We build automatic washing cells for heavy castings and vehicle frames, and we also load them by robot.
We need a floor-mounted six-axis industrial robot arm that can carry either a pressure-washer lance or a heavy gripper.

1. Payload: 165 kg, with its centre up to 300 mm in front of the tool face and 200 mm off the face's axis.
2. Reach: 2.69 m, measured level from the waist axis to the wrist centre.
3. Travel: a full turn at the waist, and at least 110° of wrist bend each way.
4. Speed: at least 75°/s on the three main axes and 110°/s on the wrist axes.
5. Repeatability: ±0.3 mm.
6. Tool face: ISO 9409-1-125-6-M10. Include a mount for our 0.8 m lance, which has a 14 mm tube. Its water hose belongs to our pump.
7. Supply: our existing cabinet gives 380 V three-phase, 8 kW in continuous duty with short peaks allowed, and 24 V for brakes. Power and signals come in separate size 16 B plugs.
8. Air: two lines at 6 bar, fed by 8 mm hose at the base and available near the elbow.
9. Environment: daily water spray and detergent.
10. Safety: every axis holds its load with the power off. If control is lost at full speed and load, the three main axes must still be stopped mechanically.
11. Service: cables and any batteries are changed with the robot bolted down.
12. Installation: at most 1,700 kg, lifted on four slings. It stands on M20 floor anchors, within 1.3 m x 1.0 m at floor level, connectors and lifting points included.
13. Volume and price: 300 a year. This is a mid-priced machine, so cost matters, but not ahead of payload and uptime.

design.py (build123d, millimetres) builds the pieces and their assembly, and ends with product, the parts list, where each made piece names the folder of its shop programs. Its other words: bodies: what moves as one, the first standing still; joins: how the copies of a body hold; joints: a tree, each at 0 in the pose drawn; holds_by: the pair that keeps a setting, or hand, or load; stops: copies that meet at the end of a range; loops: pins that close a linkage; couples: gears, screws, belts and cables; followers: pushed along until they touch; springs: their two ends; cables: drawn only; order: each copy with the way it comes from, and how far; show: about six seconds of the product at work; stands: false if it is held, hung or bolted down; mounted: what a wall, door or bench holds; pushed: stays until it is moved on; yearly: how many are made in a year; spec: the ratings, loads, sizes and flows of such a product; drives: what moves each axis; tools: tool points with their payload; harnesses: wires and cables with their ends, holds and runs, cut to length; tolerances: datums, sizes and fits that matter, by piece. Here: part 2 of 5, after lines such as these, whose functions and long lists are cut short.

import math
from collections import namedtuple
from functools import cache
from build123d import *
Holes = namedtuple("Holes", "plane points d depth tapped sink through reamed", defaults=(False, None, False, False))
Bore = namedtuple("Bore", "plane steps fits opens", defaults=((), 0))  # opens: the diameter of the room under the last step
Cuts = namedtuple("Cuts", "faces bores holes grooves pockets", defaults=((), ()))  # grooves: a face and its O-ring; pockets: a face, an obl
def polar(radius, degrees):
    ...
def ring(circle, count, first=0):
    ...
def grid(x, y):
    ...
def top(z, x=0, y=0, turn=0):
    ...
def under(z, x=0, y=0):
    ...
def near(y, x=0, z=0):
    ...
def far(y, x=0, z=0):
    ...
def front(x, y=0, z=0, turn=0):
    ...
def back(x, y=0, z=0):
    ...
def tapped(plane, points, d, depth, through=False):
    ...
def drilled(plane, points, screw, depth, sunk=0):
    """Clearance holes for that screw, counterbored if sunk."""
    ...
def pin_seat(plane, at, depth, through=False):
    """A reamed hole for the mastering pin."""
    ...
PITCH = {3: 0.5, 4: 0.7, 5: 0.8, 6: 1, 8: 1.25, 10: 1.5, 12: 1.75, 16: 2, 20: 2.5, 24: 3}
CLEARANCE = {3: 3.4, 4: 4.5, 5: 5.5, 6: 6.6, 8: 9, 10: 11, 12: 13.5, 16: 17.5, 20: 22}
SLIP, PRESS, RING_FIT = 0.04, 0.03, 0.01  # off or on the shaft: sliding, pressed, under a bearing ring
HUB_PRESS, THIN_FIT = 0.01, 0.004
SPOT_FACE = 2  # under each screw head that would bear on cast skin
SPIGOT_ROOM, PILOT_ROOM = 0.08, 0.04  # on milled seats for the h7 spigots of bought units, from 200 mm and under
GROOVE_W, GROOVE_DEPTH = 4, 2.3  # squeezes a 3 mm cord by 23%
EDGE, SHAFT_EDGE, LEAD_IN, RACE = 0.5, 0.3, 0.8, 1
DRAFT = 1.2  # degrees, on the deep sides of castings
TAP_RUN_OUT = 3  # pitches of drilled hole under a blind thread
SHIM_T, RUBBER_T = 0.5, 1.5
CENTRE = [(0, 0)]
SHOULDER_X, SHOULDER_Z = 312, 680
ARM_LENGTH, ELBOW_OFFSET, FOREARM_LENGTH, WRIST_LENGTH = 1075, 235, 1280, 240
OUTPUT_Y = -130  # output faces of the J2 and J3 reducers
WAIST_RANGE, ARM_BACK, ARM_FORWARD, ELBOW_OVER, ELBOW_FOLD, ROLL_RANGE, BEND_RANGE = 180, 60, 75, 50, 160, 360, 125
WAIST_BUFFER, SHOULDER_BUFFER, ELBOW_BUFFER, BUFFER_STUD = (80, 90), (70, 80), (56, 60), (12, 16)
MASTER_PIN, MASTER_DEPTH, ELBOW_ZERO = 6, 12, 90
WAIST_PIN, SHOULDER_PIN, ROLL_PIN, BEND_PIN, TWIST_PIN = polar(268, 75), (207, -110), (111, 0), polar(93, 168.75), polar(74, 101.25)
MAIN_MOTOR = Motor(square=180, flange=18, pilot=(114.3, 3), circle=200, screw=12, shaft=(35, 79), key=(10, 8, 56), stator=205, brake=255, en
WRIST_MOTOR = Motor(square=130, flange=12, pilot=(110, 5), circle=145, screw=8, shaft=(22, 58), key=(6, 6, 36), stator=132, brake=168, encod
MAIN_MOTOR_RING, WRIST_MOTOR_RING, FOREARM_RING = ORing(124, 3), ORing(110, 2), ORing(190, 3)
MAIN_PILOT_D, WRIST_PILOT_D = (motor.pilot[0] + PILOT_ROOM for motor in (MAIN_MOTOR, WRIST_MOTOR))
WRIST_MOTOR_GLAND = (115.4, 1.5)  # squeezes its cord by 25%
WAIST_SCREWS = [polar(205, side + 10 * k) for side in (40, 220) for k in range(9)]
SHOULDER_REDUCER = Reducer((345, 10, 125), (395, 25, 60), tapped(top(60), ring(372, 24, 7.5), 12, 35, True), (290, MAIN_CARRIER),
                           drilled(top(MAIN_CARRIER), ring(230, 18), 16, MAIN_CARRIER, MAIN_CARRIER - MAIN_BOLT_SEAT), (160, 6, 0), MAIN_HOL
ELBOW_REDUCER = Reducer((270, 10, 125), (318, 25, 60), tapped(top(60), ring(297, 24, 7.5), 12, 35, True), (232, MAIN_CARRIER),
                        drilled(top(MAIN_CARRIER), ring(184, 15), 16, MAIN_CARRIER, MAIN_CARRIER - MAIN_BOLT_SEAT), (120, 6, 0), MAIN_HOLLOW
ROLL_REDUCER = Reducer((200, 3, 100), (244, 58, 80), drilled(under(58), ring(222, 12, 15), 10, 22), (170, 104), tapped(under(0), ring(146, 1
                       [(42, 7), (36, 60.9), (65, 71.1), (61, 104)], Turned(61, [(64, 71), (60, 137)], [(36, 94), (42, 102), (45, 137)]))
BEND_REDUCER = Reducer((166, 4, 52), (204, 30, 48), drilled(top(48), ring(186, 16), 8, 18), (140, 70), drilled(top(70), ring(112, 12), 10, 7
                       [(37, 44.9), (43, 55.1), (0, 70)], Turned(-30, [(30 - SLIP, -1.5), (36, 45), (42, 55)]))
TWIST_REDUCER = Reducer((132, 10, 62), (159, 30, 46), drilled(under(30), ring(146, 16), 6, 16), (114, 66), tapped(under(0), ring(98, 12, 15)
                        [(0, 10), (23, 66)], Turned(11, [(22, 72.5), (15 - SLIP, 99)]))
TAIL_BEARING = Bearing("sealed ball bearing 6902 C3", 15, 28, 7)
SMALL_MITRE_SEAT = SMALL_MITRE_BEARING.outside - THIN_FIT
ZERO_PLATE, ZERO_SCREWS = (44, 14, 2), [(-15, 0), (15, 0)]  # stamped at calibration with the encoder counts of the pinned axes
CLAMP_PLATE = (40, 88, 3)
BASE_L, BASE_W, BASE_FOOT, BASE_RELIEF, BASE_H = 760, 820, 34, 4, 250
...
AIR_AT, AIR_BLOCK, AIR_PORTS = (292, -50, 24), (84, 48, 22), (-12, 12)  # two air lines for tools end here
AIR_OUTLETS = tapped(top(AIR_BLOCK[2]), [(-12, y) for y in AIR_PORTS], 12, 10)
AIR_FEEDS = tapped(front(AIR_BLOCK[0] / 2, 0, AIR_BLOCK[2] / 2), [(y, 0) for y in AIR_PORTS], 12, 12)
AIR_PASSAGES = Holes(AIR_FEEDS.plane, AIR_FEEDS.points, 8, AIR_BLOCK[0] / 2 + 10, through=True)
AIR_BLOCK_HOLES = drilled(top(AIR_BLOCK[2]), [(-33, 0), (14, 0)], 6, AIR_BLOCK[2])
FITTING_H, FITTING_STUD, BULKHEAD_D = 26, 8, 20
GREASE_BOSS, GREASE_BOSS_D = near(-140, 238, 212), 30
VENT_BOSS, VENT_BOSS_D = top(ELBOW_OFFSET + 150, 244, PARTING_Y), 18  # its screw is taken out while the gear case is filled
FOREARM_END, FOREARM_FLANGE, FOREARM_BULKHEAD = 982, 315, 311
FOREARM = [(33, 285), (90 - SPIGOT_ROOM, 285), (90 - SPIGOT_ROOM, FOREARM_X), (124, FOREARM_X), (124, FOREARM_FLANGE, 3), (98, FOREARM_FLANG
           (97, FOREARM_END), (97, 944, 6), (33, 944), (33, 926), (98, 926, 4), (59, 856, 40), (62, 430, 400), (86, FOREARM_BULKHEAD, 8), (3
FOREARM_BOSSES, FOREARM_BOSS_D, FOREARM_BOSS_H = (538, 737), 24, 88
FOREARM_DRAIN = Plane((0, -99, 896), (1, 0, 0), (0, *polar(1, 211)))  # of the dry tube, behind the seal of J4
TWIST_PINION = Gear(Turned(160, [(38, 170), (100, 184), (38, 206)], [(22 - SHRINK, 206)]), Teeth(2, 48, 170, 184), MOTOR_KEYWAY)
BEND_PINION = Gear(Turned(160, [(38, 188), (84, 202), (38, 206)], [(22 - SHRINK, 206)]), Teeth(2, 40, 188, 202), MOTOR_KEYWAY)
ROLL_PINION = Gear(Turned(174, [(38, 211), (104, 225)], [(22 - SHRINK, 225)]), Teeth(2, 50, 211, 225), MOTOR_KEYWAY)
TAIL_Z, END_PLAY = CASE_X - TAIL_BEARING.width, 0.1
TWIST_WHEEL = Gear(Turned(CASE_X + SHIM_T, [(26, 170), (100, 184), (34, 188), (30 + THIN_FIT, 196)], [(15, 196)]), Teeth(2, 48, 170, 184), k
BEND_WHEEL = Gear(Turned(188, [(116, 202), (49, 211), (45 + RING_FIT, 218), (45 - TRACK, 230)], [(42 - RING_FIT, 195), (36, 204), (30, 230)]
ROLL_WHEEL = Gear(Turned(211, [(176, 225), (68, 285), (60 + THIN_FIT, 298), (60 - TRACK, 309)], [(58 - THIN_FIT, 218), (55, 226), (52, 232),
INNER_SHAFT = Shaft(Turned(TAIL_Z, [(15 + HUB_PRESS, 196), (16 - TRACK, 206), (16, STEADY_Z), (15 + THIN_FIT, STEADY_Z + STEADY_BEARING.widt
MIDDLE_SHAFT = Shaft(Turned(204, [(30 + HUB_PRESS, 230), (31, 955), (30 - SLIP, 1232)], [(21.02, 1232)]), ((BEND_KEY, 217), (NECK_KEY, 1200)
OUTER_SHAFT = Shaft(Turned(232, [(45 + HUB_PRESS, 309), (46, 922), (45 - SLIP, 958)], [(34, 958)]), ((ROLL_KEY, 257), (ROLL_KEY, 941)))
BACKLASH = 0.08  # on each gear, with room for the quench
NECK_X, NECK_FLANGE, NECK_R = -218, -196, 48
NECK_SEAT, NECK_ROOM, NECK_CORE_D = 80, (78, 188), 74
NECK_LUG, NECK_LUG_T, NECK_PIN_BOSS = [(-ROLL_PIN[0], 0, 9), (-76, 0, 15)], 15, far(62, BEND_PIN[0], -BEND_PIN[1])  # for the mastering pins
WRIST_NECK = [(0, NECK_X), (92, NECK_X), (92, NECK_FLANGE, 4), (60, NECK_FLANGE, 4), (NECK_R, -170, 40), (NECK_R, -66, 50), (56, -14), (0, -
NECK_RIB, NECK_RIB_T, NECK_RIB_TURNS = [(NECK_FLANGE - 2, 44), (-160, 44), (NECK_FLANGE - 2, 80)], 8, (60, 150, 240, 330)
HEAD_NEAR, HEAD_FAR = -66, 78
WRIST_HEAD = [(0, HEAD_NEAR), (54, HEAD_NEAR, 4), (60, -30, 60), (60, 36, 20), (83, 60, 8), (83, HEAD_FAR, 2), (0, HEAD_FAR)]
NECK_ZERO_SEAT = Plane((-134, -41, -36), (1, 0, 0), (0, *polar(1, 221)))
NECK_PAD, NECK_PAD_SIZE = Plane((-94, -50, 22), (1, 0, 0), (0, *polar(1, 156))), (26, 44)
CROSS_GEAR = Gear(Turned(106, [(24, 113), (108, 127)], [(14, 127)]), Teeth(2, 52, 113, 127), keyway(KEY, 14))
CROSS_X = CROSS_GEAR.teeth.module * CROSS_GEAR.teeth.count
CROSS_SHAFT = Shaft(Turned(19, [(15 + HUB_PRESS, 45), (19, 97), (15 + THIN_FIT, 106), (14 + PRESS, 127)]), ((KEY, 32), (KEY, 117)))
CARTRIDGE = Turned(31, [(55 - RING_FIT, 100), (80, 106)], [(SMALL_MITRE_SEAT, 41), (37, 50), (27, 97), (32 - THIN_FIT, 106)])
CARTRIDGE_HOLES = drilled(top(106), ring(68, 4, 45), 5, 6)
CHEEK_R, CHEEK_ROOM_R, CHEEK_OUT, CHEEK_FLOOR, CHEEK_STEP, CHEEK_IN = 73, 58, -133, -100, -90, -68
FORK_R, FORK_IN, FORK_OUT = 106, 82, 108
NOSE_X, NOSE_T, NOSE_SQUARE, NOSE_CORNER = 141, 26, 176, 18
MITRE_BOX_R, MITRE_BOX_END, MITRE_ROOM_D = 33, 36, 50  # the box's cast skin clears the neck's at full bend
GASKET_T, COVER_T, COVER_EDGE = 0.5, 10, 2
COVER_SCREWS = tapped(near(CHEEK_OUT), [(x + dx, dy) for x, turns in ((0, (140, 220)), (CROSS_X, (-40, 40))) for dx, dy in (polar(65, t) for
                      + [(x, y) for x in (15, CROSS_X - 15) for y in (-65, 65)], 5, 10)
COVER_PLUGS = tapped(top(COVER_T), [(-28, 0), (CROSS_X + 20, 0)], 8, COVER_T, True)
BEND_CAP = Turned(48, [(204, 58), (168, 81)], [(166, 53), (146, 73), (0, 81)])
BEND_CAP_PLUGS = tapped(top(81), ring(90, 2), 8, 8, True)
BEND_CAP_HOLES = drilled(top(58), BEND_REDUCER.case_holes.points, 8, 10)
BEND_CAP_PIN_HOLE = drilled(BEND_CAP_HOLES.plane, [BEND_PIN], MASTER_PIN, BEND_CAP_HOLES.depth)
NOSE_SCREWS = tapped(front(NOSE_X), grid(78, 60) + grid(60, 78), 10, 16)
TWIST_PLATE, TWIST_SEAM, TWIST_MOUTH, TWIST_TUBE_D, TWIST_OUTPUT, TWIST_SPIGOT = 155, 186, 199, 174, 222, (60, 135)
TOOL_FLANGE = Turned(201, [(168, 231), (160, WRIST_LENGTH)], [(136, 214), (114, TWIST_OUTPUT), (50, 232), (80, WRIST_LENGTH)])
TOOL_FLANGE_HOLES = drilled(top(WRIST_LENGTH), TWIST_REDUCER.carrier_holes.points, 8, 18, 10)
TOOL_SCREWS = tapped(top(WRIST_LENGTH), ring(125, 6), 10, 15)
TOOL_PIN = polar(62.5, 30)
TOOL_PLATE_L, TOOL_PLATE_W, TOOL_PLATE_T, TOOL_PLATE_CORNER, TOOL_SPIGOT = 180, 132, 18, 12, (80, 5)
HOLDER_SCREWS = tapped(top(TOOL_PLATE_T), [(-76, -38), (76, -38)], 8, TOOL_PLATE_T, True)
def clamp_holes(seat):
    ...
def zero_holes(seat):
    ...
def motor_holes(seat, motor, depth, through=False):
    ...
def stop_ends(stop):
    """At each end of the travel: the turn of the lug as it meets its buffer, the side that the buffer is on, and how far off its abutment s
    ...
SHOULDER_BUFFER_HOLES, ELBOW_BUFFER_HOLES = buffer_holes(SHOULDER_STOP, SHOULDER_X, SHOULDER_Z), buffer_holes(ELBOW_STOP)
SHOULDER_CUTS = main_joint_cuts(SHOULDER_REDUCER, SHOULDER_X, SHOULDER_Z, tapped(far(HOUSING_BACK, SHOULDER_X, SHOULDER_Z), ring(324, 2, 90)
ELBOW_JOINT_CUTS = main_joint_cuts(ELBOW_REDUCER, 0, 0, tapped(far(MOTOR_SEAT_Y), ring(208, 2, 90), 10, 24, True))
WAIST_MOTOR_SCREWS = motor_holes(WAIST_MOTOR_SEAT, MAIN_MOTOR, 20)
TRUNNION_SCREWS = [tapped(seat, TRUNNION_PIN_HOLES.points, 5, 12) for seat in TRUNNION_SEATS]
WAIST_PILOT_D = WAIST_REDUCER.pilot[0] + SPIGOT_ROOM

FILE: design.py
TURRET_CUTS = Cuts(
    [under(WAIST_Z), WAIST_MOTOR_SEAT, *SHOULDER_CUTS.faces, *TRUNNION_SEATS],
    [Bore(under(WAIST_Z), [(WAIST_PILOT_D, 35), (110.1, DECK_TOP - WAIST_Z)], (WAIST_PILOT_D, 110.1), 110.1),
     Bore(WAIST_MOTOR_SEAT, [(MAIN_PILOT_D, 5)], (MAIN_PILOT_D,), PINION_ROOM_D),
     *SHOULDER_CUTS.bores, *(Bore(seat, [(50, 43)], (50,), 50) for seat in TRUNNION_SEATS)],
    [DECK_TOOLING, TURRET_SCREWS, DOG_HOLES, WAIST_MOTOR_SCREWS, *SHOULDER_CUTS.holes, *TRUNNION_SCREWS, WALL_PAD_HOLES, *map(clamp_holes, [RISER_CLAMP, *DECK_CLAMPS]), WAIST_INLET, *WAIST_PLUGS, WELL_DRAIN,
     *SHOULDER_BUFFER_HOLES, pin_seat(top(DECK_TOP), WAIST_PIN, DECK_TOP - DECK_PIN_BOSS.origin.Z, True), pin_seat(near(SHOULDER_STOP.abutment_y, SHOULDER_X, SHOULDER_Z), (-SHOULDER_PIN[1], SHOULDER_PIN[0]), MASTER_DEPTH)],
    [(WAIST_MOTOR_SEAT, MAIN_MOTOR_RING), *SHOULDER_CUTS.grooves], [DOG_POCKET])

ARM_HUBS = [(under(0), SHOULDER_REDUCER), (under(0, ARM_LENGTH), ELBOW_REDUCER)]
ROD_PIN_SCREWS = tapped(EAR_SEAT, ROD_PIN_HOLES.points, 5, 12)
ARM_PIN_SEATS = [pin_seat(top(DISH_FLOOR), SHOULDER_PIN, DISH_FLOOR - ARM_INNER, True),
                 pin_seat(Plane(ELBOW_LUG.location * front(ELBOW_STOP.lug[0] / 2 + 1, 0, STOP_Y - LUG_TIP_Y).location), (0, 0), ELBOW_STOP.lug[0] + 2, True)]
ARM_TOOLING = drilled(under(ARM_INNER), [(215, -15), (232, 112), (255, 50), (860, 40), (895, 3), (895, 85)], 6, DISH_FLOOR)
ARM_CUTS = Cuts(
    [under(0), under(OUTPUT_Y - LUG_TIP_Y), EAR_SEAT, top(ARM_PAD_Z)],
    [*(Bore(hub, [(reducer.pilot[0] + PILOT_ROOM, 8)], (reducer.pilot[0] + PILOT_ROOM,)) for hub, reducer in ARM_HUBS), Bore(EAR_SEAT, [(40, 141)], (40,))],
    [*(tapped(hub, reducer.carrier_holes.points, 16, 27) for hub, reducer in ARM_HUBS), ROD_PIN_SCREWS, ARM_PAD_HOLES, ARM_TOOLING, *ARM_PIN_SEATS, DISH_HOLE,
     *map(zero_holes, ARM_ZERO_SEATS), *map(clamp_holes, ARM_CLAMPS)])

FOREARM_SEAT = front(FOREARM_X, 0, ELBOW_OFFSET)
FOREARM_SCREWS = tapped(FOREARM_SEAT, ring(222, 12, 15), 12, 20)
WRIST_MOTOR_SEATS = [back(CASE_BACK, y, ELBOW_OFFSET + z) for y, z in WRIST_MOTORS_AT]
WRIST_MOTOR_SCREWS = [motor_holes(seat, WRIST_MOTOR, CASE_X - CASE_BACK, True) for seat in WRIST_MOTOR_SEATS]
AIR_SCREWS = tapped(front(*AIR_AT), AIR_BLOCK_HOLES.points, 6, 15)
ELBOW_PLUGS = [tapped(GREASE_BOSS, CENTRE, 10, 13), tapped(far(196, 248, 160), CENTRE, 10, 18, True)]
VENT_HOLE = tapped(VENT_BOSS, CENTRE, 8, 22, True)
ELBOW_CUTS = Cuts(
    [*ELBOW_JOINT_CUTS.faces, WRIST_MOTOR_SEATS[1], FOREARM_SEAT],
    [*ELBOW_JOINT_CUTS.bores, Bore(FOREARM_SEAT, [(180, FOREARM_X - CASE_FLOOR)], (180,), 180),
     Bore(front(CASE_X, 0, ELBOW_OFFSET), [(TAIL_BEARING.outside, TAIL_BEARING.width + END_PLAY), (25, TAIL_BEARING.width + 2)], (TAIL_BEARING.outside,)),
     *(Bore(seat, [WRIST_MOTOR_GLAND, (WRIST_PILOT_D, CASE_X - CASE_BACK)], (WRIST_PILOT_D,), WRIST_PILOT_D) for seat in WRIST_MOTOR_SEATS)],
    [*ELBOW_JOINT_CUTS.holes, FOREARM_SCREWS, *WRIST_MOTOR_SCREWS, AIR_SCREWS, *map(clamp_holes, ELBOW_CLAMPS), *ELBOW_PLUGS, Holes(GREASE_BOSS, CENTRE, 7, 50, through=True), VENT_HOLE,
     Holes(LOCK_BOSS, [(0, -20)], 24, 16), tapped(LOCK_BOSS, [(0, 8), (0, 34)], 10, 12), *ELBOW_BUFFER_HOLES,
     pin_seat(Plane(near(STOP_Y).location * Rot(0, 0, ELBOW_ZERO + ELBOW_STOP.toward) * front(ELBOW_HOUSING_R).location), (0, 0), 14, True)],
    [*ELBOW_JOINT_CUTS.grooves, (FOREARM_SEAT, FOREARM_RING)])

ROLL_CASE_SCREWS = tapped(top(FOREARM_END), ROLL_REDUCER.case_holes.points, 10, 21)
ROLL_PLUGS = [tapped(seat, CENTRE, 10, 25, True) for seat in (far(121.5, 0, 953), front(121.5, 0, 953))]
FOREARM_PLUGS = [tapped(FOREARM_DRAIN, CENTRE, 10, 18, True), *ROLL_PLUGS]
FOREARM_MOUTH = Bore(under(FOREARM[0][1]), [(85 - THIN_FIT, 13), (80, 22), (72, FOREARM_BULKHEAD - FOREARM[0][1])], (85 - THIN_FIT, 80), 72)  # bearing, seal, shoulder
FOREARM_HOLES = drilled(top(FOREARM_FLANGE), FOREARM_SCREWS.points, 12, FOREARM_FLANGE - FOREARM_X, SPOT_FACE)
FOREARM_CUTS = Cuts([under(FOREARM_X), top(FOREARM_END)], [Bore(top(FOREARM_END), [(200 + SPIGOT_ROOM, 22)], (200 + SPIGOT_ROOM,), 194), Bore(top(944), [(80, 10)], (80,), 66), FOREARM_MOUTH],
                    [FOREARM_HOLES, ROLL_CASE_SCREWS, *FOREARM_PLUGS, pin_seat(top(FOREARM_END, turn=90), ROLL_PIN, MASTER_DEPTH),
                     tapped(back(-FOREARM_BOSS_H), [(0, z) for z in FOREARM_BOSSES], 8, 12)])

WRIST_BODY_HOLES = drilled(front(NECK_FLANGE), ROLL_REDUCER.carrier_holes.points, 10, NECK_FLANGE - NECK_X, SPOT_FACE)
HEAD_PLUGS = [tapped(seat, CENTRE, 10, 21, True) for seat in (top(60, 0, -10), under(-60, 0, -10))]
WRIST_BODY_CUTS = Cuts([back(NECK_X), far(HEAD_FAR), near(HEAD_NEAR)],
                       [Bore(far(HEAD_FAR), [(80, 34), (78, 118), (74, 124)], (80,), 74), Bore(near(HEAD_NEAR), [(80, 22)], (80,), 74), Bore(back(NECK_X), [(80, -NECK_X - NECK_SEAT), NECK_ROOM], (80,), NECK_CORE_D)],
                       [WRIST_BODY_HOLES, tapped(far(HEAD_FAR), BEND_REDUCER.carrier_holes.points, 10, 19), tapped(NECK_PAD, [(0, -12), (0, 12)], 6, 8),
                        zero_holes(NECK_ZERO_SEAT), *HEAD_PLUGS, pin_seat(back(NECK_X), NECK_LUG[0][:2], NECK_LUG_T, True), pin_seat(NECK_PIN_BOSS, (0, 0), MASTER_DEPTH)])

CARTRIDGE_SEATS = [near(CHEEK_FLOOR), near(CHEEK_FLOOR, CROSS_X)]
CARTRIDGE_SCREWS = [tapped(seat, CARTRIDGE_HOLES.points, 5, 12) for seat in CARTRIDGE_SEATS]
BEND_CASE_SCREWS = tapped(far(FORK_OUT), BEND_REDUCER.case_holes.points, 8, 15)
BEND_SEAT_D, TWIST_SEAT_D = (reducer.case[0] + PILOT_ROOM for reducer in (BEND_REDUCER, TWIST_REDUCER))
MITRE_BOX_PLUGS = [tapped(seat, CENTRE, 8, 11, True) for seat in (top(MITRE_BOX_R, 97, 12), under(-MITRE_BOX_R, 97, 12))]  # grease goes in at one, across the mesh and out at the other
TILT_CUTS = Cuts([far(FORK_OUT), near(CHEEK_OUT), near(CHEEK_FLOOR), front(NOSE_X)],
                 [Bore(far(FORK_OUT), [(BEND_SEAT_D, FORK_OUT - FORK_IN)], (BEND_SEAT_D,), BEND_SEAT_D), Bore(CARTRIDGE_SEATS[0], [(55, 32)], (55,), 55), Bore(CARTRIDGE_SEATS[1], [(55, 88)], (55,), MITRE_ROOM_D),
                  Bore(front(NOSE_X), [(60, 7), (56, 25)], (60,), MITRE_ROOM_D)],
                 [BEND_CASE_SCREWS, COVER_SCREWS, *CARTRIDGE_SCREWS, NOSE_SCREWS, *MITRE_BOX_PLUGS, pin_seat(far(FORK_OUT), BEND_PIN, FORK_OUT - FORK_IN, True)])
COVER_CUTS = Cuts([], [], [drilled(top(COVER_T), COVER_SCREWS.points, 5, COVER_T, 5), COVER_PLUGS])

TWIST_SEAT = TWIST_OUTPUT - TWIST_REDUCER.flange[2]
TWIST_CASE_SCREWS = tapped(top(TWIST_SEAT), TWIST_REDUCER.case_holes.points, 6, 16)
TWIST_PLUGS = [tapped(Plane((*polar(87.3, turn), 160), (0, 0, 1), (*polar(1, turn), 0)), CENTRE, 8, 10) for turn in (11.25, 191.25)]  # between the case screws
TWIST_HOUSING_CUTS = Cuts([top(TWIST_MOUTH), under(NOSE_X)],
                          [Bore(top(TWIST_MOUTH), [(161, TWIST_MOUTH - TWIST_SEAT), (TWIST_SEAT_D, 41), (118, 46)], (TWIST_SEAT_D,)), Bore(under(TWIST_SPIGOT[1]), [(SMALL_MITRE_SEAT, 10), (37, 21)], (SMALL_MITRE_SEAT,), 37)],
                          [TWIST_CASE_SCREWS, drilled(top(TWIST_PLATE), NOSE_SCREWS.points, 10, TWIST_PLATE - NOSE_X, SPOT_FACE), pin_seat(top(TWIST_SEAT), TWIST_PIN, MASTER_DEPTH), *TWIST_PLUGS,
                           *(Holes(plug.plane, CENTRE, 5, 29, through=True) for plug in TWIST_PLUGS)])
TOOL_FLANGE_CUTS = Cuts([], [Bore(top(WRIST_LENGTH, *TOOL_PIN), [(10, 11)], (10,))], [TOOL_FLANGE_HOLES, TOOL_SCREWS, pin_seat(top(WRIST_LENGTH, turn=180), TWIST_PIN, WRIST_LENGTH - TOOL_FLANGE.start, True)])
TOOL_PLATE_HOLES = drilled(top(TOOL_PLATE_T), TOOL_SCREWS.points, 10, TOOL_PLATE_T, 10.5)
TOOL_PLATE_CUTS = Cuts([], [Bore(top(TOOL_PLATE_T, *TOOL_PIN), [(10, TOOL_PLATE_T)], (10,), 10)], [TOOL_PLATE_HOLES, HOLDER_SCREWS])
SOCKET_SCREWS = tapped(top(PLATE_T), [(x + dx, y + dy) for x, y in HEAVY_SOCKETS for dx, dy in HEAVY_SCREWS], 4, PLATE_T, True)
STANDOFF_HOLES = tapped(top(PLATE_T), [(BOARD_AT[0] + x, BOARD_AT[1] + y) for x, y in BOARD_HOLES], 3, PLATE_T, True)


# ================================================================ sketches and features that pieces share
def outline(corners):
    """A face through corners (x, y), or (x, y, radius) where the corner is rounded."""
    points, ends = [Vector(*corner[:2]) for corner in corners], []
    with BuildSketch(mode=Mode.PRIVATE) as sketch:
        with BuildLine():
            for k, (corner, point) in enumerate(zip(corners, points)):
                if len(corner) == 2:
                    ends.append((point, point))
                    continue
                a, b = ((points[i % len(points)] - point).normalized() for i in (k - 1, k + 1))
                half = math.radians(a.get_angle(b)) / 2
                reach, crown = corner[2] / math.tan(half), corner[2] / math.sin(half) - corner[2]
                ends.append((point + a * reach, point + b * reach))
                ThreePointArc(ends[-1][0], point + (a + b).normalized() * crown, ends[-1][1])
            for (_, start), (end, _) in zip(ends, ends[1:] + ends[:1]):
                Line(start, end)
        make_face()
    return sketch.face()


def belt(circles, inset=0):
    """The face inside a belt laid anticlockwise round circles (x, y, radius)."""
    circles, spans = [(Vector(x, y), r - inset) for x, y, r in circles], []
    for (a, ra), (b, rb) in zip(circles, circles[1:] + circles[:1]):
        out = (b - a).normalized().rotate(Axis.Z, -math.degrees(math.acos((ra - rb) / (b - a).length)))
        spans.append((a + out * ra, b + out * rb))
    with BuildSketch(mode=Mode.PRIVATE) as sketch:
        with BuildLine():
            for (start, end), (onward, _) in zip(spans, spans[1:] + spans[:1]):
                Line(start, end)
                TangentArc(end, onward, tangent=end - start)
        make_face()
    return sketch.face()


def oblong(width, height, radius):
    return outline([(x, y, radius) for x, y in grid(width / 2, height / 2)])


def disc(d):
    return Face(Wire.make_circle(d / 2))


def slab(plane, face, depth, edge=0, foot=0, draft=0):
    """The face, laid in the plane and extruded against its normal. edge rounds the rim in the plane, foot the other; draft widens it as it goes."""
    with BuildPart(mode=Mode.PRIVATE) as part:
        extrude(face, depth, dir=(0, 0, -1))
        if draft:
            walls = [f for f in part.faces() if abs(f.normal_at().Z) < 0.5]
            add(part.solid().draft(walls, Plane.XY, draft), mode=Mode.REPLACE)
        if edge:
            fillet(part.faces().sort_by(Axis.Z)[-1].edges(), edge)
        if foot:
            fillet(part.faces().sort_by(Axis.Z)[0].edges(), foot)
    return plane.location * part.part


def spun(profile, plane=Plane.XY):
    """A profile of (radius, z) revolved about the plane's normal."""
    with BuildPart(mode=Mode.PRIVATE) as part:
        revolve(Plane.XZ * outline(profile), Axis.Z)
    return plane.location * part.part


def stepped(start, steps):
    points = []
    for d, end in steps:
        points += [(d / 2, start), (d / 2, end)]
        start = end
    return points


def section(blank, edge=EDGE):
    """The half section of a turned piece, anticlockwise, with its outer corners broken."""
    end = blank.outside[-1][1]
    corners, points = stepped(blank.start, blank.outside) + stepped(blank.start, blank.inside or [(0, end)])[::-1], []
    for k, corner in enumerate(corners):
        here = Vector(corner)
        a, b = Vector(corners[k - 1]) - here, Vector(corners[(k + 1) % len(corners)]) - here
        broken = edge and corner[0] > 0 and b.cross(a).Z > 0 and min(a.length, b.length) > 2 * EDGE
        points += [tuple(here + way.normalized() * edge)[:2] for way in (a, b)] if broken else [corner]
    return points


def turned(blank, edge=EDGE):
    return spun(section(blank, edge))


def drill(*patterns):
    """Cuts holes into the piece being built. A thread has its tap drill's run-out under it."""
    for holes in patterns:
        steps = [holes.sink] if holes.sink else []
        steps.append((holes.d, holes.depth + holes.through * (2 * PITCH[holes.d] if holes.tapped else 1)))
        if holes.tapped:
            steps.append((holes.d - PITCH[holes.d], holes.depth + (TAP_RUN_OUT + holes.through) * PITCH[holes.d]))
        tool = spun([(0, 0), *((r, -z) for r, z in stepped(0, steps)), (0, -steps[-1][1])])
        add([holes.plane.location * Pos(*point) * tool for point in holes.points], mode=Mode.SUBTRACT)


def drill_point(hole):
    """Cuts the cone that a twist drill leaves at the end of a hole."""
    add(spun([(0, 0), (hole.d / 2, 0), (0, -0.3 * hole.d)], hole.plane.offset(-hole.depth)), mode=Mode.SUBTRACT)


def machine(cuts):
    """Cuts the bores, with a lead-in on each that fits, the O-ring grooves, the pockets and the holes."""
    for bore in cuts.bores:
        profile, start = [(0, 0)], 0
        for d, end in bore.steps:
            profile += [(d / 2 + LEAD_IN, -start), (d / 2, -start - LEAD_IN)] if d in bore.fits else [(d / 2, -start)]
            profile.append((d / 2, -end))
            start = end
        add(spun([*profile, (0, -start)], bore.plane), mode=Mode.SUBTRACT)
    for plane, (bore, cord) in cuts.grooves:
        add(slab(plane, (disc(bore + cord + GROOVE_W) - disc(bore + cord - GROOVE_W)).face(), GROOVE_DEPTH), mode=Mode.SUBTRACT)
    for plane, size, depth in cuts.pockets:
        add(slab(plane, oblong(*size), depth), mode=Mode.SUBTRACT)
    drill(*cuts.holes)


def blend(part, solid, radius, mode=Mode.ADD):
    """Adds or cuts a solid, and rounds the edges where it meets the piece."""
    add(solid, mode=mode)
    fillet(part.edges(Select.NEW), radius)


def parted(face, start, end, x=0, z=0, foot=0):
    """A side view extruded from y = start to end, with draft both ways from the housing's parting."""
    return [slab(near(PARTING_Y, x, z), face, end - PARTING_Y, foot=foot, draft=-DRAFT), slab(far(PARTING_Y, x, z), face.mirror(Plane.XZ), PARTING_Y - start, draft=-DRAFT)]

def drafted(solid, *sides):
    """Leans those sides of a solid back, both ways from a parting at z = 0."""
    for side in sides:
        for lean in (-DRAFT, DRAFT):
            solid = solid.split(Plane(side.origin, z_dir=side.z_dir + Vector(0, 0, math.tan(math.radians(lean)))), Keep.BOTTOM)
    return solid


def joint_housing(radius, x=0, z=0):
    """The drum round a main reducer, of that radius at its parting, with the pad of its motor."""
    mouth, end = (radius - abs(y - PARTING_Y) * math.tan(math.radians(DRAFT)) for y in (HOUSING_Y, HOUSING_BACK))
    return spun([(0, HOUSING_Y), (mouth, HOUSING_Y, 4), (radius, PARTING_Y), (end, HOUSING_BACK - 5), (end - 5, HOUSING_BACK),
                 (138, HOUSING_BACK), (134, HOUSING_BACK + 3), (132, MOTOR_SEAT_Y), (0, MOTOR_SEAT_Y)], far(0, x, z))


def lug_way(stop, floor, x=0, z=0):
    """The room that the arm's lug and its buffer need in the pedestal or the web, as far as y = floor."""
    turn, _, face = stop_ends(stop)[1]
    return slab(far(floor, x, z), (turn * Pos(stop.reach, face - 99) * oblong(260, 200, 4)).mirror(Plane.XZ), floor - stop.abutment_y + 1, draft=DRAFT)


def abutments(radius, stop, x=0, z=0):
    """A wedge on the drum behind each buffer, on a pad that thickens the lip before it."""
    rim, pad, solids = stop.reach + stop.buffer[0] / 2 + 6, stop.reach - stop.buffer[0] / 2 - BULGE, []
    mouth = slab(near(stop.abutment_y - 1, x, z), disc(2 * radius - 14), MOTOR_SEAT_Y - stop.abutment_y)
    for (turn, side, face), end in zip(stop_ends(stop), ABUTMENT_BACKS):
        heel = polar(radius - 4, math.degrees(math.asin(face / radius)) + ABUTMENT_SPAN)
        wedge = outline([(u, side * v, *r) for u, v, *r in ((0, 0), (pad, 0), (pad, face, BULGE), (rim, face, 4), (rim - 20, face + 54, 24), heel)][::side])
        ramp = outline([(side * v, -y) for v, y in ((-1, HOUSING_Y + 5), (face - 32, HOUSING_Y + 5), (face - BULGE, stop.abutment_y - 1), (-1, stop.abutment_y - 1))][::side])
        rib_way = slab(Plane(near(0, x, z).location * turn * front(rim).location), ramp, rim + 1)
        solids += [half - [mouth, rib_way] for half in parted(turn * wedge, stop.abutment_y, end, x, z)]
    return solids


def joint_room(reducer, x=0, z=0):
    body, carrier = reducer.case[0] / 2, reducer.carrier[0] / 2
    return spun([(0, HOUSING_Y - 1), (body - 3, HOUSING_Y - 1), (body - 3, CASE_SEAT_Y + 20), (body + 2, CASE_SEAT_Y + 20), (body + 2, 12), (body - 2, 16),
                 (carrier + 9, 16), (carrier + 3, 22), (115, 22), (112, 26), (0, 26)], far(0, x, z))


# ================================================================ base
def stop_box_side(wall, low, high):
    """The V in which the J1 lever tips, with that wall behind each buffer."""
    tip = math.radians(LEVER_TIP)
    foot, head = ((LEVER_W / 2 + WAIST_BUFFER[1] + wall) / math.cos(tip) + (z - LEVER_Z) * math.tan(tip) for z in (low, high))
    return outline([(foot, low, 4), (head, high, 4), (-head, high, 4), (-foot, low, 4)])


@cache
def base_casting():
    with BuildPart() as stop_box:  # open at the top, with a boss each side of the lever
        inner, outer = STOP_BOX_Y
        add(slab(near(inner), stop_box_side(STOP_BOX_END, BASE_FOOT - 5, STOP_BOX_TOP), outer - inner, foot=3))
        add(slab(near(inner), stop_box_side(0, BASE_FOOT - 15, STOP_BOX_TOP + 10), outer - inner - STOP_BOX_WALL, foot=3), mode=Mode.SUBTRACT)
        add(slab(near(inner, 0, LEVER_Z), disc(50), outer - inner - 2))
        add(slab(near(LEVER_Y - LEVER_T / 2 - LEVER_PLAY, 0, LEVER_Z), disc(52), LEVER_T + 2 * LEVER_PLAY), mode=Mode.SUBTRACT)
    with BuildPart() as base:
        add(slab(top(BASE_FOOT), oblong(BASE_L, BASE_W, 40), BASE_FOOT - BASE_RELIEF, edge=4, draft=2))
        blend(base, spun(BASE_DRUM), 10)
        add([slab(under(0, *at), oblong(BASE_PAD, BASE_PAD, 25), BASE_RELIEF + 1, draft=3) for at in BASE_PADS])
        rib = slab(near(-BASE_RIB_T / 2), outline(BASE_RIB), BASE_RIB_T)
        rib = rib.solid().draft(rib.faces().filter_by(Axis.Y), top(BASE_H), 1)
        add([Rot(0, 0, turn) * rib for turn in BASE_RIB_TURNS])
        add(slab(BOX_FACE, oblong(BOX_W, BOX_H - BASE_RELIEF, 22), 230))
        add(stop_box.part)
        add(spun(BASE_ROOM), mode=Mode.SUBTRACT)
        add(slab(BOX_FACE, oblong(*BOX_MOUTH), 260) - slab(top(BASE_FOOT), disc(FLOOR_RECESS[0] + 8), BASE_FOOT), mode=Mode.SUBTRACT)  # leaves a sill for the floor cover's screws
        add(slab(PIVOT_BOSS, disc(40), 52, edge=4))  # keeps the pivot's thread blind
        add(slab(top(BASE_CLAMP.origin.Z + BEAM_H / 2, BASE_CLAMP.origin.X), outline(BEAM), BEAM_H))
    return base.part


def make_base():
    with BuildPart() as base:
        add(base_casting())
        machine(BASE_CUTS)
        drill_point(PIVOT_SEAT)
    return base.part


def make_stop_lever():
    with BuildPart() as lever:
        with Locations((0, -LEVER_HEEL, 0)):
            Box(LEVER_W, LEVER_HEEL + LEVER_TOP, LEVER_T, align=(Align.CENTER, Align.MIN, Align.CENTER))
        drill(LEVER_HOLE)
    return lever.part


def sheet_piece(face, thickness, screws):
    """A flat cover or gasket, with holes for those screws."""
    with BuildPart() as piece:
        extrude(face, thickness, dir=(0, 0, 1))
        drill(drilled(top(thickness), screws.points, screws.d, thickness))
    return piece.part


def make_floor_cover():
    return sheet_piece(disc(FLOOR_COVER_D) - [Pos(*at) * disc(DRAIN_D) for at in FLOOR_DRAINS], FLOOR_COVER_T, FLOOR_COVER_SCREWS)


def make_floor_gasket():
    return sheet_piece(disc(FLOOR_COVER_D) - disc(2 * BASE_ROOM[1][0] + 6), RUBBER_T, FLOOR_COVER_SCREWS)


def make_plate_gasket():
    return sheet_piece(oblong(PLATE_W, PLATE_H, 20) - oblong(*BOX_MOUTH), RUBBER_T, PLATE_SCREWS)


def make_battery_hatch():
    return sheet_piece(oblong(*HATCH), HATCH_T, HATCH_SCREWS)


def make_hatch_gasket():
    return sheet_piece(oblong(*HATCH) - oblong(*HATCH_WINDOW), RUBBER_T, HATCH_SCREWS)


def make_transport_bar():
    with BuildPart() as bar:
        with Locations((BAR_FROM, 0, 0)):
            Box(BAR_TO - BAR_FROM, BAR_W, BAR_T, align=(Align.MIN, Align.CENTER, Align.MIN))
        drill(BAR_HOLES)
    return bar.part


def make_transport_bracket():
    with BuildPart() as bracket:
        with BuildSketch():
            add(outline(BRACKET))
            for x, y, d in BRACKET_EYES:
                with Locations((x, y)):
                    Circle(d / 2, mode=Mode.SUBTRACT)
        extrude(amount=BRACKET_T)
    return bracket.part


def connector_plate_blank():
    with BuildPart() as plate:
        with BuildSketch():
            RectangleRounded(PLATE_W, PLATE_H, 20)
            with Locations(*HEAVY_SOCKETS):
                RectangleRounded(*HEAVY_CUT_OUT, 2, mode=Mode.SUBTRACT)
            with Locations(*PLATE_SCREWS.points):
                Circle(CLEARANCE[6] / 2, mode=Mode.SUBTRACT)
            with Locations(HATCH_AT):
                RectangleRounded(*HATCH_WINDOW, mode=Mode.SUBTRACT)
            with Locations(*AIR_INLETS):
                Circle(BULKHEAD_D / 2 + 0.25, mode=Mode.SUBTRACT)
        extrude(amount=PLATE_T)
    return plate.part


def make_connector_plate():
    with BuildPart() as plate:
        add(connector_plate_blank())
        drill(SOCKET_SCREWS, HATCH_SCREWS, STANDOFF_HOLES)
    return plate.part


def make_battery_board():
    with BuildPart() as board:
        with BuildSketch():
            Rectangle(BOARD_W, BOARD_H)
            with Locations(*BOARD_HOLES):
                Circle(3.2 / 2, mode=Mode.SUBTRACT)
            with Locations(*CELL_HOLDERS), Locations(*HOLDER_PEGS):
                Circle(HOLDER_PEG_D / 2, mode=Mode.SUBTRACT)
        extrude(amount=BOARD_T)
    return board.part


# ================================================================ turret
@cache
def turret_casting():
    with BuildPart() as wall:  # the near wall: a rim round a sunk panel
        add(slab(near(NEAR_WALL_Y), belt(NEAR_WALL), NEAR_WALL_T, edge=6, foot=6))
        add(slab(near(NEAR_WALL_Y - 1), belt(NEAR_PANEL), PANEL_DEPTH + 1, foot=2), mode=Mode.SUBTRACT)
        add(slab(near(NEAR_WALL_Y + PANEL_DEPTH + WALL_WEB), belt(NEAR_POCKET), NEAR_WALL_T, edge=8), mode=Mode.SUBTRACT)
        for side in (-1, 1):
            add(slab(near(NEAR_WALL_Y - 2, side * WALL_PAD_X, WALL_PAD_Z), oblong(*WALL_PAD, 6), 32, edge=3))
    with BuildPart() as tower:  # the far wall runs from its trunnion into the shoulder housing
        add(slab(near(FAR_WALL_Y), belt(FAR_WALL), FAR_WALL_T, edge=7, foot=7))
        add(slab(near(FAR_WALL_Y - 1), outline(FAR_WINDOW), FAR_WALL_T + 2), mode=Mode.SUBTRACT)
        add(slab(near(FAR_WALL_Y + WALL_WEB), outline(FAR_POCKET), FAR_WALL_T, edge=8), mode=Mode.SUBTRACT)
        add(slab(near(HOUSING_Y + 6), outline(PEDESTAL), HOUSING_BACK - HOUSING_Y - 15))
        add(slab(near(SHOULDER_STOP.abutment_y), outline(PEDESTAL_FOOT), HOUSING_Y + 10 - SHOULDER_STOP.abutment_y))
        add(slab(top(SHOULDER_Z - 125), outline(PEDESTAL_ROOM), SHOULDER_Z - 125 - DECK_TOP, foot=3), mode=Mode.SUBTRACT)
        add([slab(far(HOUSING_BACK, *at), disc(PEDESTAL_PRINT_D), 40) for at in PEDESTAL_PRINTS], mode=Mode.SUBTRACT)
        add(lug_way(SHOULDER_STOP, LUG_WAY_Y, SHOULDER_X, SHOULDER_Z), mode=Mode.SUBTRACT)
        add(joint_housing(SHOULDER_HOUSING_R, SHOULDER_X, SHOULDER_Z))
        add(abutments(SHOULDER_HOUSING_R, SHOULDER_STOP, SHOULDER_X, SHOULDER_Z))
        add(slab(near(ABUTMENT_POCKET_Y), belt(ABUTMENT_POCKET), HOUSING_BACK - ABUTMENT_POCKET_Y, draft=-DRAFT), mode=Mode.SUBTRACT)
        add([slab(front(x + GUSSET_T / 2), outline(GUSSET), GUSSET_T) for x in GUSSET_X])
        add(slab(RISER_CLAMP, oblong(CLAMP_PLATE[0] + 4, CLAMP_PLATE[1] + 4, 6), 20))
        add(joint_room(SHOULDER_REDUCER, SHOULDER_X, SHOULDER_Z), mode=Mode.SUBTRACT)
        for face, middle, length in FEED_RIBS:
            add([slab(face, Rot(0, 0, turn) * Pos(middle, 0) * oblong(length, FEED_RIB_W, 6), 18, draft=3) for turn in FEED_RIB_TURNS])
    with BuildPart() as turret:
        add(slab(top(DECK_TOP), belt(DECK), DECK_TOP - DECK_Z, edge=5, draft=2))
        blend(turret, spun(DECK_BOSS), 8)
        add([slab(near(NEAR_WALL_Y + PANEL_DEPTH + 1, x), outline(DECK_RIB), y - NEAR_WALL_Y - PANEL_DEPTH) for x, y in DECK_RIBS])
        add([slab(seat, oblong(*size), DECK_Z + 2 - seat.origin.Z, draft=LEVER_TIP) for seat, size in ((DOG_ROOT, DOG_ROOT_SIZE), (WELL_FLOOR, WELL_FLOOR_SIZE), (TOE_RIB, TOE_RIB_SIZE))])
        add(slab(DECK_PIN_BOSS, disc(24), DECK_Z - WAIST_Z, edge=3, draft=5))
        add(slab(near(WELL_Y[0]), outline(WELL), WELL_Y[1] - WELL_Y[0]), mode=Mode.SUBTRACT)
        add([wall.part, tower.part])
        add(slab(front(CROSS_WALL_X + CROSS_WALL_T / 2), outline(CROSS_WALL), CROSS_WALL_T))
        add([slab(seat, disc(88), 30) for seat in TRUNNION_SEATS])
        add(slab(WAIST_MOTOR_SEAT, oblong(MAIN_MOTOR.square - 4, MAIN_MOTOR.square - 4, 16), WAIST_MOTOR_Z - DECK_Z))
        add([slab(seat, oblong(CLAMP_PLATE[0] + 4, CLAMP_PLATE[1] + 4, 6), 10) for seat in DECK_CLAMPS])
        add(slab(DECK_BLOCK, oblong(DECK_BLOCK_SIZE, DECK_BLOCK_SIZE, 8), DECK_BLOCK.origin.Z - DECK_Z - 5, edge=2))
        add(slab(top(DECK_RIM_TOP), belt(DECK_RIM), DECK_RIM_TOP - DECK_Z - 5, edge=5))
        add(slab(WAIST_MOTOR_SEAT, disc(PINION_ROOM_D), WAIST_MOTOR_Z - WAIST_Z), mode=Mode.SUBTRACT)
        add([slab(top(WAIST_MOTOR_Z + 1, *at), disc(32), WAIST_MOTOR_Z + 1 - DECK_TOP) for at in WAIST_SCREWS[7:9]], mode=Mode.SUBTRACT)  # ways to two screws beside the motor
    return turret.part


def make_turret():
    with BuildPart() as turret:
        add(turret_casting())
        machine(TURRET_CUTS)
    return turret.part


def waist_dog_section():
    shoulder = (DOG_W - DOG_TIP) / 2 / math.tan(math.radians(LEVER_TIP)) - DOG_H
    half = [(DOG_TIP / 2, -DOG_H, 3), (DOG_W / 2, shoulder), (DOG_W / 2, 0, 1)]
    return Plane.XZ * outline(half + [(-x, *rest) for x, *rest in half[::-1]])


def make_waist_dog():
    with BuildPart() as dog:
        extrude(waist_dog_section(), DOG_T / 2, both=True)
        drill(DOG_SCREWS)
    return dog.part


# ================================================================ lower arm
def arm_body(inset, side):
    """The arm's plan, drafted from its inner face, within its side view."""
    with BuildPart(mode=Mode.PRIVATE) as body:
        extrude(top(ARM_INNER) * belt(ARM_OUTLINE, inset), ARM_OUTER, dir=(0, 0, 1))
        draft([f for f in body.faces() if abs(f.normal_at().Z) < 0.5], top(ARM_INNER), ARM_DRAFT)
        add(slab(near(-400), outline(side), 800), mode=Mode.INTERSECT)
    return body.part


@cache
def lower_arm_skin():
    with BuildPart() as arm:
        add(arm_body(0, ARM_SIDE))
        crown, flanks = ([e for f in arm.faces() if low < f.normal_at().Z < high for e in f.edges()] for low, high in ((0.5, 2), (-0.5, 0.5)))
        fillet([e for e in crown if e in flanks], ARM_EDGE)
        fillet(arm.faces().sort_by(Axis.Z)[0].edges(), ARM_WALL)
    return arm.part


@cache
def lower_arm_casting():
    with BuildPart() as opening:  # a dish over each reducer, with a keyhole for the harness
        for at, dish, keyhole in ((SHOULDER_DISH_AT, SHOULDER_DISH, SHOULDER_KEYHOLE), (ELBOW_DISH_AT, ELBOW_DISH, ELBOW_KEYHOLE)):
            add(spun(dish, top(0, *at)))
            add(slab(top(ARM_OUTER + 10), belt(keyhole), ARM_OUTER + 10 - DISH_FLOOR, foot=12, draft=-2))
    with BuildPart() as room:
        add(arm_body(ARM_WALL, ARM_ROOM_SIDE))
        with Locations(LID_HOLLOW_AT):
            Sphere(LID_HOLLOW_R + LID_HOLLOW_WALL, mode=Mode.SUBTRACT)
    with BuildPart() as arm:
        add(lower_arm_skin())
        blend(arm, opening.part, 5, Mode.SUBTRACT)
        add(slab(top(LIFT_LUG_Z[1]), belt(LIFT_LUG), LIFT_LUG_Z[1] - LIFT_LUG_Z[0], edge=5, foot=5))
        add([slab(seat, oblong(*ZERO_PLATE[:2], 3), 10) for seat in ARM_ZERO_SEATS])
        add(slab(top(LIFT_LUG_Z[1] + 15, *LIFT_LUG[0][:2]), disc(LIFT_HOLE), 58), mode=Mode.SUBTRACT)
        add(room.part, mode=Mode.SUBTRACT)
        with Locations(LID_HOLLOW_AT):
            Sphere(LID_HOLLOW_R, mode=Mode.SUBTRACT)
        add(slab(front(150, FORK_ROOT + 100, (FORK_FROM + FORK_TO) / 2), oblong(200, FORK_TO - FORK_FROM, 5), 300), mode=Mode.SUBTRACT)  # the fork for the rod eye
        add([slab(hub, disc(reducer.carrier[0]), ARM_INNER + 2, draft=10) for hub, reducer in ARM_HUBS])
        add([slab(top(DISH_FLOOR + DISH_BOSS_H, x), disc(DISH_BOSS_D), DISH_BOSS_H + 1, edge=2, draft=10) for x in (0, ARM_LENGTH)])
        add([slab(top(ARM_PAD_Z, *at), oblong(*ARM_PAD, 12), 10, draft=10) for at in ARM_PADS])
        add(slab(EAR_SEAT, disc(EAR_D), 30, draft=2))
        add([slab(seat, oblong(CLAMP_PLATE[0], CLAMP_PLATE[1] + 2, 6), seat.origin.Z - ARM_INNER - 5, draft=2) for seat in ARM_CLAMPS])
        for seat, stop, height in ((SHOULDER_LUG, SHOULDER_STOP, SHOULDER_LUG_H), (ELBOW_LUG, ELBOW_STOP, ELBOW_LUG_H)):
            (length, flare), root, half = LUG_RIB_FLARE, 10 - stop.lug[0] / 2, stop.lug[1] / 2 - 3
            add(slab(seat, oblong(*stop.lug, 8), height, draft=1))
            add(slab(seat.offset(seat.origin.Z - LUG_RIB_Z), outline([(root, -half), (root, half), (root - length, half + flare), (root - length, -half - flare)]), ARM_INNER, draft=5))
        add(slab(top(DISH_FLOOR, *SHOULDER_PIN), disc(20), DISH_FLOOR - ARM_INNER - 5, edge=2, draft=10))
    return arm.part


def make_lower_arm():
    with BuildPart() as arm:
        add(lower_arm_casting())
        machine(ARM_CUTS)
    return arm.part


# ================================================================ balancer
@cache
def balancer_shell_casting():
    with BuildPart() as shell:
        add(spun(SHELL))
        add(slab(SHELL_STUB, disc(26), 30, edge=3))
        add(spun(SHELL_ROOM), mode=Mode.SUBTRACT)
        add([slab(seat, disc(SHELL_BOSS_D), SHELL_BOSS_H, draft=8) for seat in SHELL_SEATS])
    return shell.part


def make_balancer_shell():
    with BuildPart() as shell:
        add(balancer_shell_casting())
        machine(SHELL_CUTS)
    return shell.part


def round_piece(blank, *holes):
    with BuildPart() as piece:
        revolve(Plane.XZ * outline(section(blank)), Axis.Z)
        drill(*holes)
    return piece.part


def make_balancer_lid():
    width, depth = LID_HOLES.sink
    with BuildPart() as lid:
        add(round_piece(LID, LID_HOLES, WIPER_COVER_SCREWS))
        with BuildSketch(LID_HOLES.plane):
            with Locations(*(Location(at, math.degrees(math.atan2(at[1], at[0]))) for at in LID_HOLES.points)):
                Rectangle(width, width, align=(Align.MIN, Align.CENTER))
        extrude(amount=-depth, mode=Mode.SUBTRACT)
    return lid.part


def make_wiper_cover():
    return sheet_piece(disc(WIPER_COVER[0]) - disc(WIPER_COVER[1]), WIPER_COVER_T, WIPER_COVER_SCREWS)


def make_piston():
    return round_piece(PISTON)


def make_balancer_rod():
    return round_piece(ROD)


def make_trunnion_pin():
    return round_piece(TRUNNION_PIN, TRUNNION_PIN_HOLES)


def make_rod_pin():
    with BuildPart() as pin:
        add(round_piece(ROD_PIN, ROD_PIN_HOLES, *ROD_PIN_GREASE_WAYS, ROD_PIN_PORT))
        drill_point(ROD_PIN_GREASE_WAYS[0])
    return pin.part


def coil(spring):
    with BuildPart() as tube:
        with BuildSketch():
            Circle(spring.outer / 2)
            Circle(spring.outer / 2 - spring.wire, mode=Mode.SUBTRACT)
        extrude(amount=spring.end - spring.start)
    return tube.part


def make_outer_spring():
    return coil(OUTER_SPRING)


def make_middle_spring():
    return coil(MIDDLE_SPRING)


def make_inner_spring():
    return coil(INNER_SPRING)


def make_rod_eye():
    with BuildPart() as eye:
        extrude(belt(EYE_OUTLINE), EYE_W / 2, both=True)
        machine(EYE_CUTS)
    return eye.part


# ================================================================ elbow and forearm
def gear_room():
    return slab(front(CASE_FLOOR, 0, ELBOW_OFFSET), outline(GEAR_ROOM), CASE_FLOOR - CASE_X, edge=8, foot=3, draft=DRAFT)

@cache
def elbow_housing_casting():
    with BuildPart() as housing:
        add(abutments(ELBOW_HOUSING_R, ELBOW_STOP)[:2])
        add(slab(front(CASE_BACK), outline(MOTOR_WAY), 2 * CASE_BACK), mode=Mode.SUBTRACT)
        add(parted(belt(ELBOW_WEB), *ELBOW_WEB_Y, foot=8))
        for pocket, floor in ((ELBOW_POCKET, ELBOW_POCKET_Y), (DEEP_POCKET, DEEP_POCKET_Y)):
            add(slab(near(floor), belt(pocket), 150, edge=6, draft=DRAFT), mode=Mode.SUBTRACT)
        add(slab(front(CASE_FRONT, 0, ELBOW_OFFSET), outline(GEAR_CASE), CASE_FRONT - CASE_BACK - 3, edge=16, foot=5))
        add([slab(seat, oblong(WRIST_MOTOR.square - 8, WRIST_MOTOR.square - 8, 12), 8, draft=5) for seat in WRIST_MOTOR_SEATS])
        add(slab(FOREARM_SEAT, disc(249), 20, draft=DRAFT))
        add(slab(back(CASE_BACK + 1.5, 0, ELBOW_OFFSET), disc(44), 8))  # behind the tail bearing
        add(slab(near(HOUSING_Y + 1), belt(ELBOW_SIDE), ELBOW_SIDE_T, edge=5, draft=2))
        add(lug_way(ELBOW_STOP, PARTING_Y), mode=Mode.SUBTRACT)
        add(joint_housing(ELBOW_HOUSING_R))
        add(abutments(ELBOW_HOUSING_R, ELBOW_STOP)[2:])
        add([slab(seat, oblong(CLAMP_PLATE[0] + 2, CLAMP_PLATE[1] + 2, 8), CLAMP_LUG_T, draft=2) for seat in ELBOW_CLAMPS])
        add(slab(AIR_SCREWS.plane, oblong(AIR_BLOCK[0] + 4, AIR_BLOCK[1] + 4, 6), 8, draft=10))
        blend(housing, slab(LOCK_BOSS, oblong(*LOCK_BOSS_SIZE, 8), 24, edge=3, draft=8), 4)
        blend(housing, slab(GREASE_BOSS, disc(GREASE_BOSS_D), 24, edge=3, draft=8), 6)
        add(slab(VENT_BOSS, disc(VENT_BOSS_D), 8, draft=10))
        add(joint_room(ELBOW_REDUCER), mode=Mode.SUBTRACT)
        add(gear_room(), mode=Mode.SUBTRACT)
    return housing.part


def make_elbow_housing():
    with BuildPart() as housing:
        add(elbow_housing_casting())
        machine(ELBOW_CUTS)
    return housing.part


def make_air_block():
    with BuildPart() as block:
        extrude(oblong(*AIR_BLOCK[:2], 4), AIR_BLOCK[2], dir=(0, 0, 1))
        drill(AIR_OUTLETS, AIR_FEEDS, AIR_PASSAGES, AIR_BLOCK_HOLES)
    return block.part


@cache
def forearm_casting():
    with BuildPart() as forearm:
        revolve(Plane.XZ * outline(FOREARM), Axis.Z)
        add([slab(back(-FOREARM_BOSS_H, 0, z), disc(FOREARM_BOSS_D), 23, edge=3, draft=6) for z in FOREARM_BOSSES])
        add(slab(FOREARM_DRAIN, disc(20), 8, draft=10))
    return forearm.part


def make_forearm():
    with BuildPart() as forearm:
        add(forearm_casting())
        machine(FOREARM_CUTS)
    return forearm.part


# ================================================================ gears and shafts
def flank(module, count, radius):
    """Half the angle of an involute tooth at that radius, in degrees."""
    base, involute = module * count / 2 * math.cos(math.radians(20)), lambda a: math.tan(a) - a
    return math.degrees((math.pi * module / 2 - BACKLASH) / (module * count) + involute(math.radians(20)) - involute(math.acos(min(base / radius, 1))))


def toothed(teeth):
    """The section of a spur gear, with a tooth on +x."""
    m, count = teeth.module, teeth.count
    root, tip = m * (count / 2 - 1.25), m * (count / 2 + 1.1)
    foot = max(root, m * count / 2 * math.cos(math.radians(20)))
    rim = []
    for turn in (360 * k / count for k in range(count)):
        rising, falling = ([polar(r, turn + side * flank(m, count, r)) for r in (root, foot, (foot + tip) / 2, tip)] for side in (-1, 1))
        rim += [Edge.make_three_point_arc(*rising[1:]), Edge.make_line(rising[3], falling[3]), Edge.make_three_point_arc(*falling[1:]),
                Edge.make_line(falling[0], polar(root, turn + 360 / count - flank(m, count, root)))]
        if foot > root:
            rim += [Edge.make_line(*rising[:2]), Edge.make_line(*falling[:2])]
    return Face(Wire(rim))


def cut_keyway(keyway, start, end):
    with Locations((0, 0, start)):
        Box(keyway[1], keyway[0], end - start, align=(Align.MIN, Align.CENTER, Align.MIN), mode=Mode.SUBTRACT)


def spur_gear(gear):
    start, end = gear.blank.start, gear.blank.outside[-1][1]
    with BuildPart() as wheel:
        revolve(Plane.XZ * outline(section(gear.blank)), Axis.Z)
        extrude(top(start - 1) * toothed(gear.teeth), end - start + 2, dir=(0, 0, 1), mode=Mode.INTERSECT)
        if gear.keyway:
            cut_keyway(gear.keyway, start, end)
    return wheel.part


def make_centre_gear():
    with BuildPart() as gear:
        add(spur_gear(CENTRE_GEAR))
        drill(CENTRE_GEAR_HOLES)
    return gear.part


def make_waist_pinion():
    return spur_gear(WAIST_PINION)


def make_roll_pinion():
    return spur_gear(ROLL_PINION)


def make_bend_pinion():
    return spur_gear(BEND_PINION)


def make_twist_pinion():
    return spur_gear(TWIST_PINION)


def make_roll_gear():
    return spur_gear(ROLL_WHEEL)


def make_bend_gear():
    return spur_gear(BEND_WHEEL)


def make_twist_gear():
    return spur_gear(TWIST_WHEEL)


def make_cross_gear():
    return spur_gear(CROSS_GEAR)


def key_seat(key, d, z):
    """The floor of a keyway, which faces +x."""
    return Plane((round(d) / 2 - key.sunk, 0, z), (0, 0, 1), (1, 0, 0))


def key_seats(shaft):
    return [(key, key_seat(key, d, z)) for (d, _), (key, z) in zip((shaft.blank.outside[0], shaft.blank.outside[-1]), shaft.keys)]


def keyed_shaft(shaft):
    with BuildPart() as piece:
        revolve(Plane.XZ * outline(section(shaft.blank, SHAFT_EDGE)), Axis.Z)
        for key, seat in key_seats(shaft):
            with BuildSketch(seat):
                SlotOverall(key.length, key.width)
            extrude(amount=key.height, mode=Mode.SUBTRACT)
    return piece.part


def make_outer_shaft():
    return keyed_shaft(OUTER_SHAFT)


def make_middle_shaft():
    return keyed_shaft(MIDDLE_SHAFT)


def make_inner_shaft():
    return keyed_shaft(INNER_SHAFT)


def make_cross_shaft():
    return keyed_shaft(CROSS_SHAFT)


def make_guard_tube():
    return round_piece(GUARD_TUBE, GUARD_TUBE_HOLES)


# ================================================================ wrist
@cache
def wrist_body_casting():
    with BuildPart() as body:
        add(spun(WRIST_HEAD, far(0)))
        add(spun(WRIST_NECK, front(0, turn=-90)))
        add([Rot(turn, 0, 0) * slab(top(NECK_RIB_T / 2), outline(NECK_RIB), NECK_RIB_T) for turn in NECK_RIB_TURNS])
        add([slab(back(NECK_X), belt(NECK_LUG), NECK_LUG_T, foot=3), slab(NECK_PIN_BOSS, disc(18), 26, edge=2)])
        add(slab(front(0), disc(NECK_CORE_D - 1), NECK_SEAT), mode=Mode.SUBTRACT)
        add(slab(NECK_ZERO_SEAT, oblong(*ZERO_PLATE[:2], 3), 10))
        add(slab(NECK_PAD, oblong(*NECK_PAD_SIZE, 4), 14, draft=5))
    return body.part


def make_wrist_body():
    with BuildPart() as body:
        add(wrist_body_casting())
        machine(WRIST_BODY_CUTS)
    return body.part


def cheek(radius):
    return belt([(0, 0, radius), (CROSS_X, 0, radius)])


@cache
def tilting_housing_casting():
    root = NOSE_X - 12
    with BuildPart() as housing:
        add(drafted(slab(front(NOSE_X), oblong(NOSE_SQUARE, NOSE_SQUARE, NOSE_CORNER), NOSE_T, foot=5), back(NOSE_X - NOSE_T), near(-NOSE_SQUARE / 2), far(NOSE_SQUARE / 2)))
        add([Rot(0, side * (180 - BEND_RANGE), 0) * slab(front(250), disc(2 * NECK_R + 8), 250) for side in (-1, 1)], mode=Mode.SUBTRACT)  # room for the neck at full bend
        add(drafted(slab(near(CHEEK_OUT), cheek(CHEEK_R), CHEEK_STEP - CHEEK_OUT, foot=6), far(CHEEK_STEP)))
        add(drafted(slab(near(CHEEK_FLOOR), belt([(0, 0, 60), (root, -56, 8), (root, 56, 8)]), CHEEK_IN - CHEEK_FLOOR, foot=6), far(CHEEK_IN)))
        add(drafted(slab(far(FORK_OUT), belt([(0, 0, FORK_R), (root - 4, -70, 12), (root - 4, 70, 12)]), FORK_OUT - FORK_IN, foot=5), near(FORK_IN), front(root + 8)))
        add([slab(side, outline([(88, way * (FORK_IN + 4)), (root - 6, way * 52), (root, way * 52), (root, way * (FORK_IN + 4))]), 62, draft=-DRAFT) for side, way in ((top(0), 1), (under(0), -1))])
        add(drafted(slab(far(MITRE_BOX_END, CROSS_X), belt([(0, 0, MITRE_BOX_R), (root - CROSS_X, -30, 8), (root - CROSS_X, 30, 8)]), MITRE_BOX_END - CHEEK_IN + 2, edge=6), far(MITRE_BOX_END)))
        add(slab(near(CHEEK_OUT), cheek(CHEEK_ROOM_R), CHEEK_FLOOR - CHEEK_OUT + 2, foot=4, draft=-DRAFT), mode=Mode.SUBTRACT)
        add([slab(seat, disc(82), 4) for seat in CARTRIDGE_SEATS])
        add(slab(far(29, CROSS_X), disc(MITRE_ROOM_D), 59), mode=Mode.SUBTRACT)
        add(slab(front(NOSE_X), disc(MITRE_ROOM_D - 1), NOSE_X - CROSS_X), mode=Mode.SUBTRACT)
    return housing.part


def make_tilting_housing():
    with BuildPart() as housing:
        add(tilting_housing_casting())
        machine(TILT_CUTS)
    return housing.part


def make_wrist_cover():
    with BuildPart() as cover:
        extrude(cheek(CHEEK_R), COVER_T, dir=(0, 0, 1))
        chamfer(cover.faces().sort_by(Axis.Z)[-1].edges(), COVER_EDGE)
        machine(COVER_CUTS)
    return cover.part


def make_cover_gasket():
    return sheet_piece(cheek(CHEEK_R) - cheek(CHEEK_ROOM_R), GASKET_T, COVER_SCREWS)


def make_cartridge():
    return round_piece(CARTRIDGE, CARTRIDGE_HOLES)


def make_neck_spacer():
    return round_piece(NECK_SPACER)


def make_bend_cap():
    return round_piece(BEND_CAP, BEND_CAP_HOLES, BEND_CAP_PIN_HOLE, BEND_CAP_PLUGS)


@cache
def twist_housing_casting():
    with BuildPart() as housing:
        add(slab(top(TWIST_PLATE), oblong(NOSE_SQUARE - 1, NOSE_SQUARE - 1, NOSE_CORNER), TWIST_PLATE - NOSE_X, draft=2))
        add(slab(top(TWIST_SEAM), disc(TWIST_TUBE_D - 0.5), TWIST_SEAM - TWIST_PLATE, draft=1))
        add(slab(top(TWIST_MOUTH), disc(TWIST_TUBE_D - 4), TWIST_MOUTH - TWIST_SEAM, draft=1))
        add(slab(under(TWIST_SPIGOT[1]), disc(TWIST_SPIGOT[0] - SLIP), NOSE_X - TWIST_SPIGOT[1]))
    return housing.part


def make_twist_housing():
    with BuildPart() as housing:
        add(twist_housing_casting())
        machine(TWIST_HOUSING_CUTS)
    return housing.part


def make_tool_flange():
    with BuildPart() as flange:
        revolve(Plane.XZ * outline(section(TOOL_FLANGE)), Axis.Z)
        machine(TOOL_FLANGE_CUTS)
    return flange.part
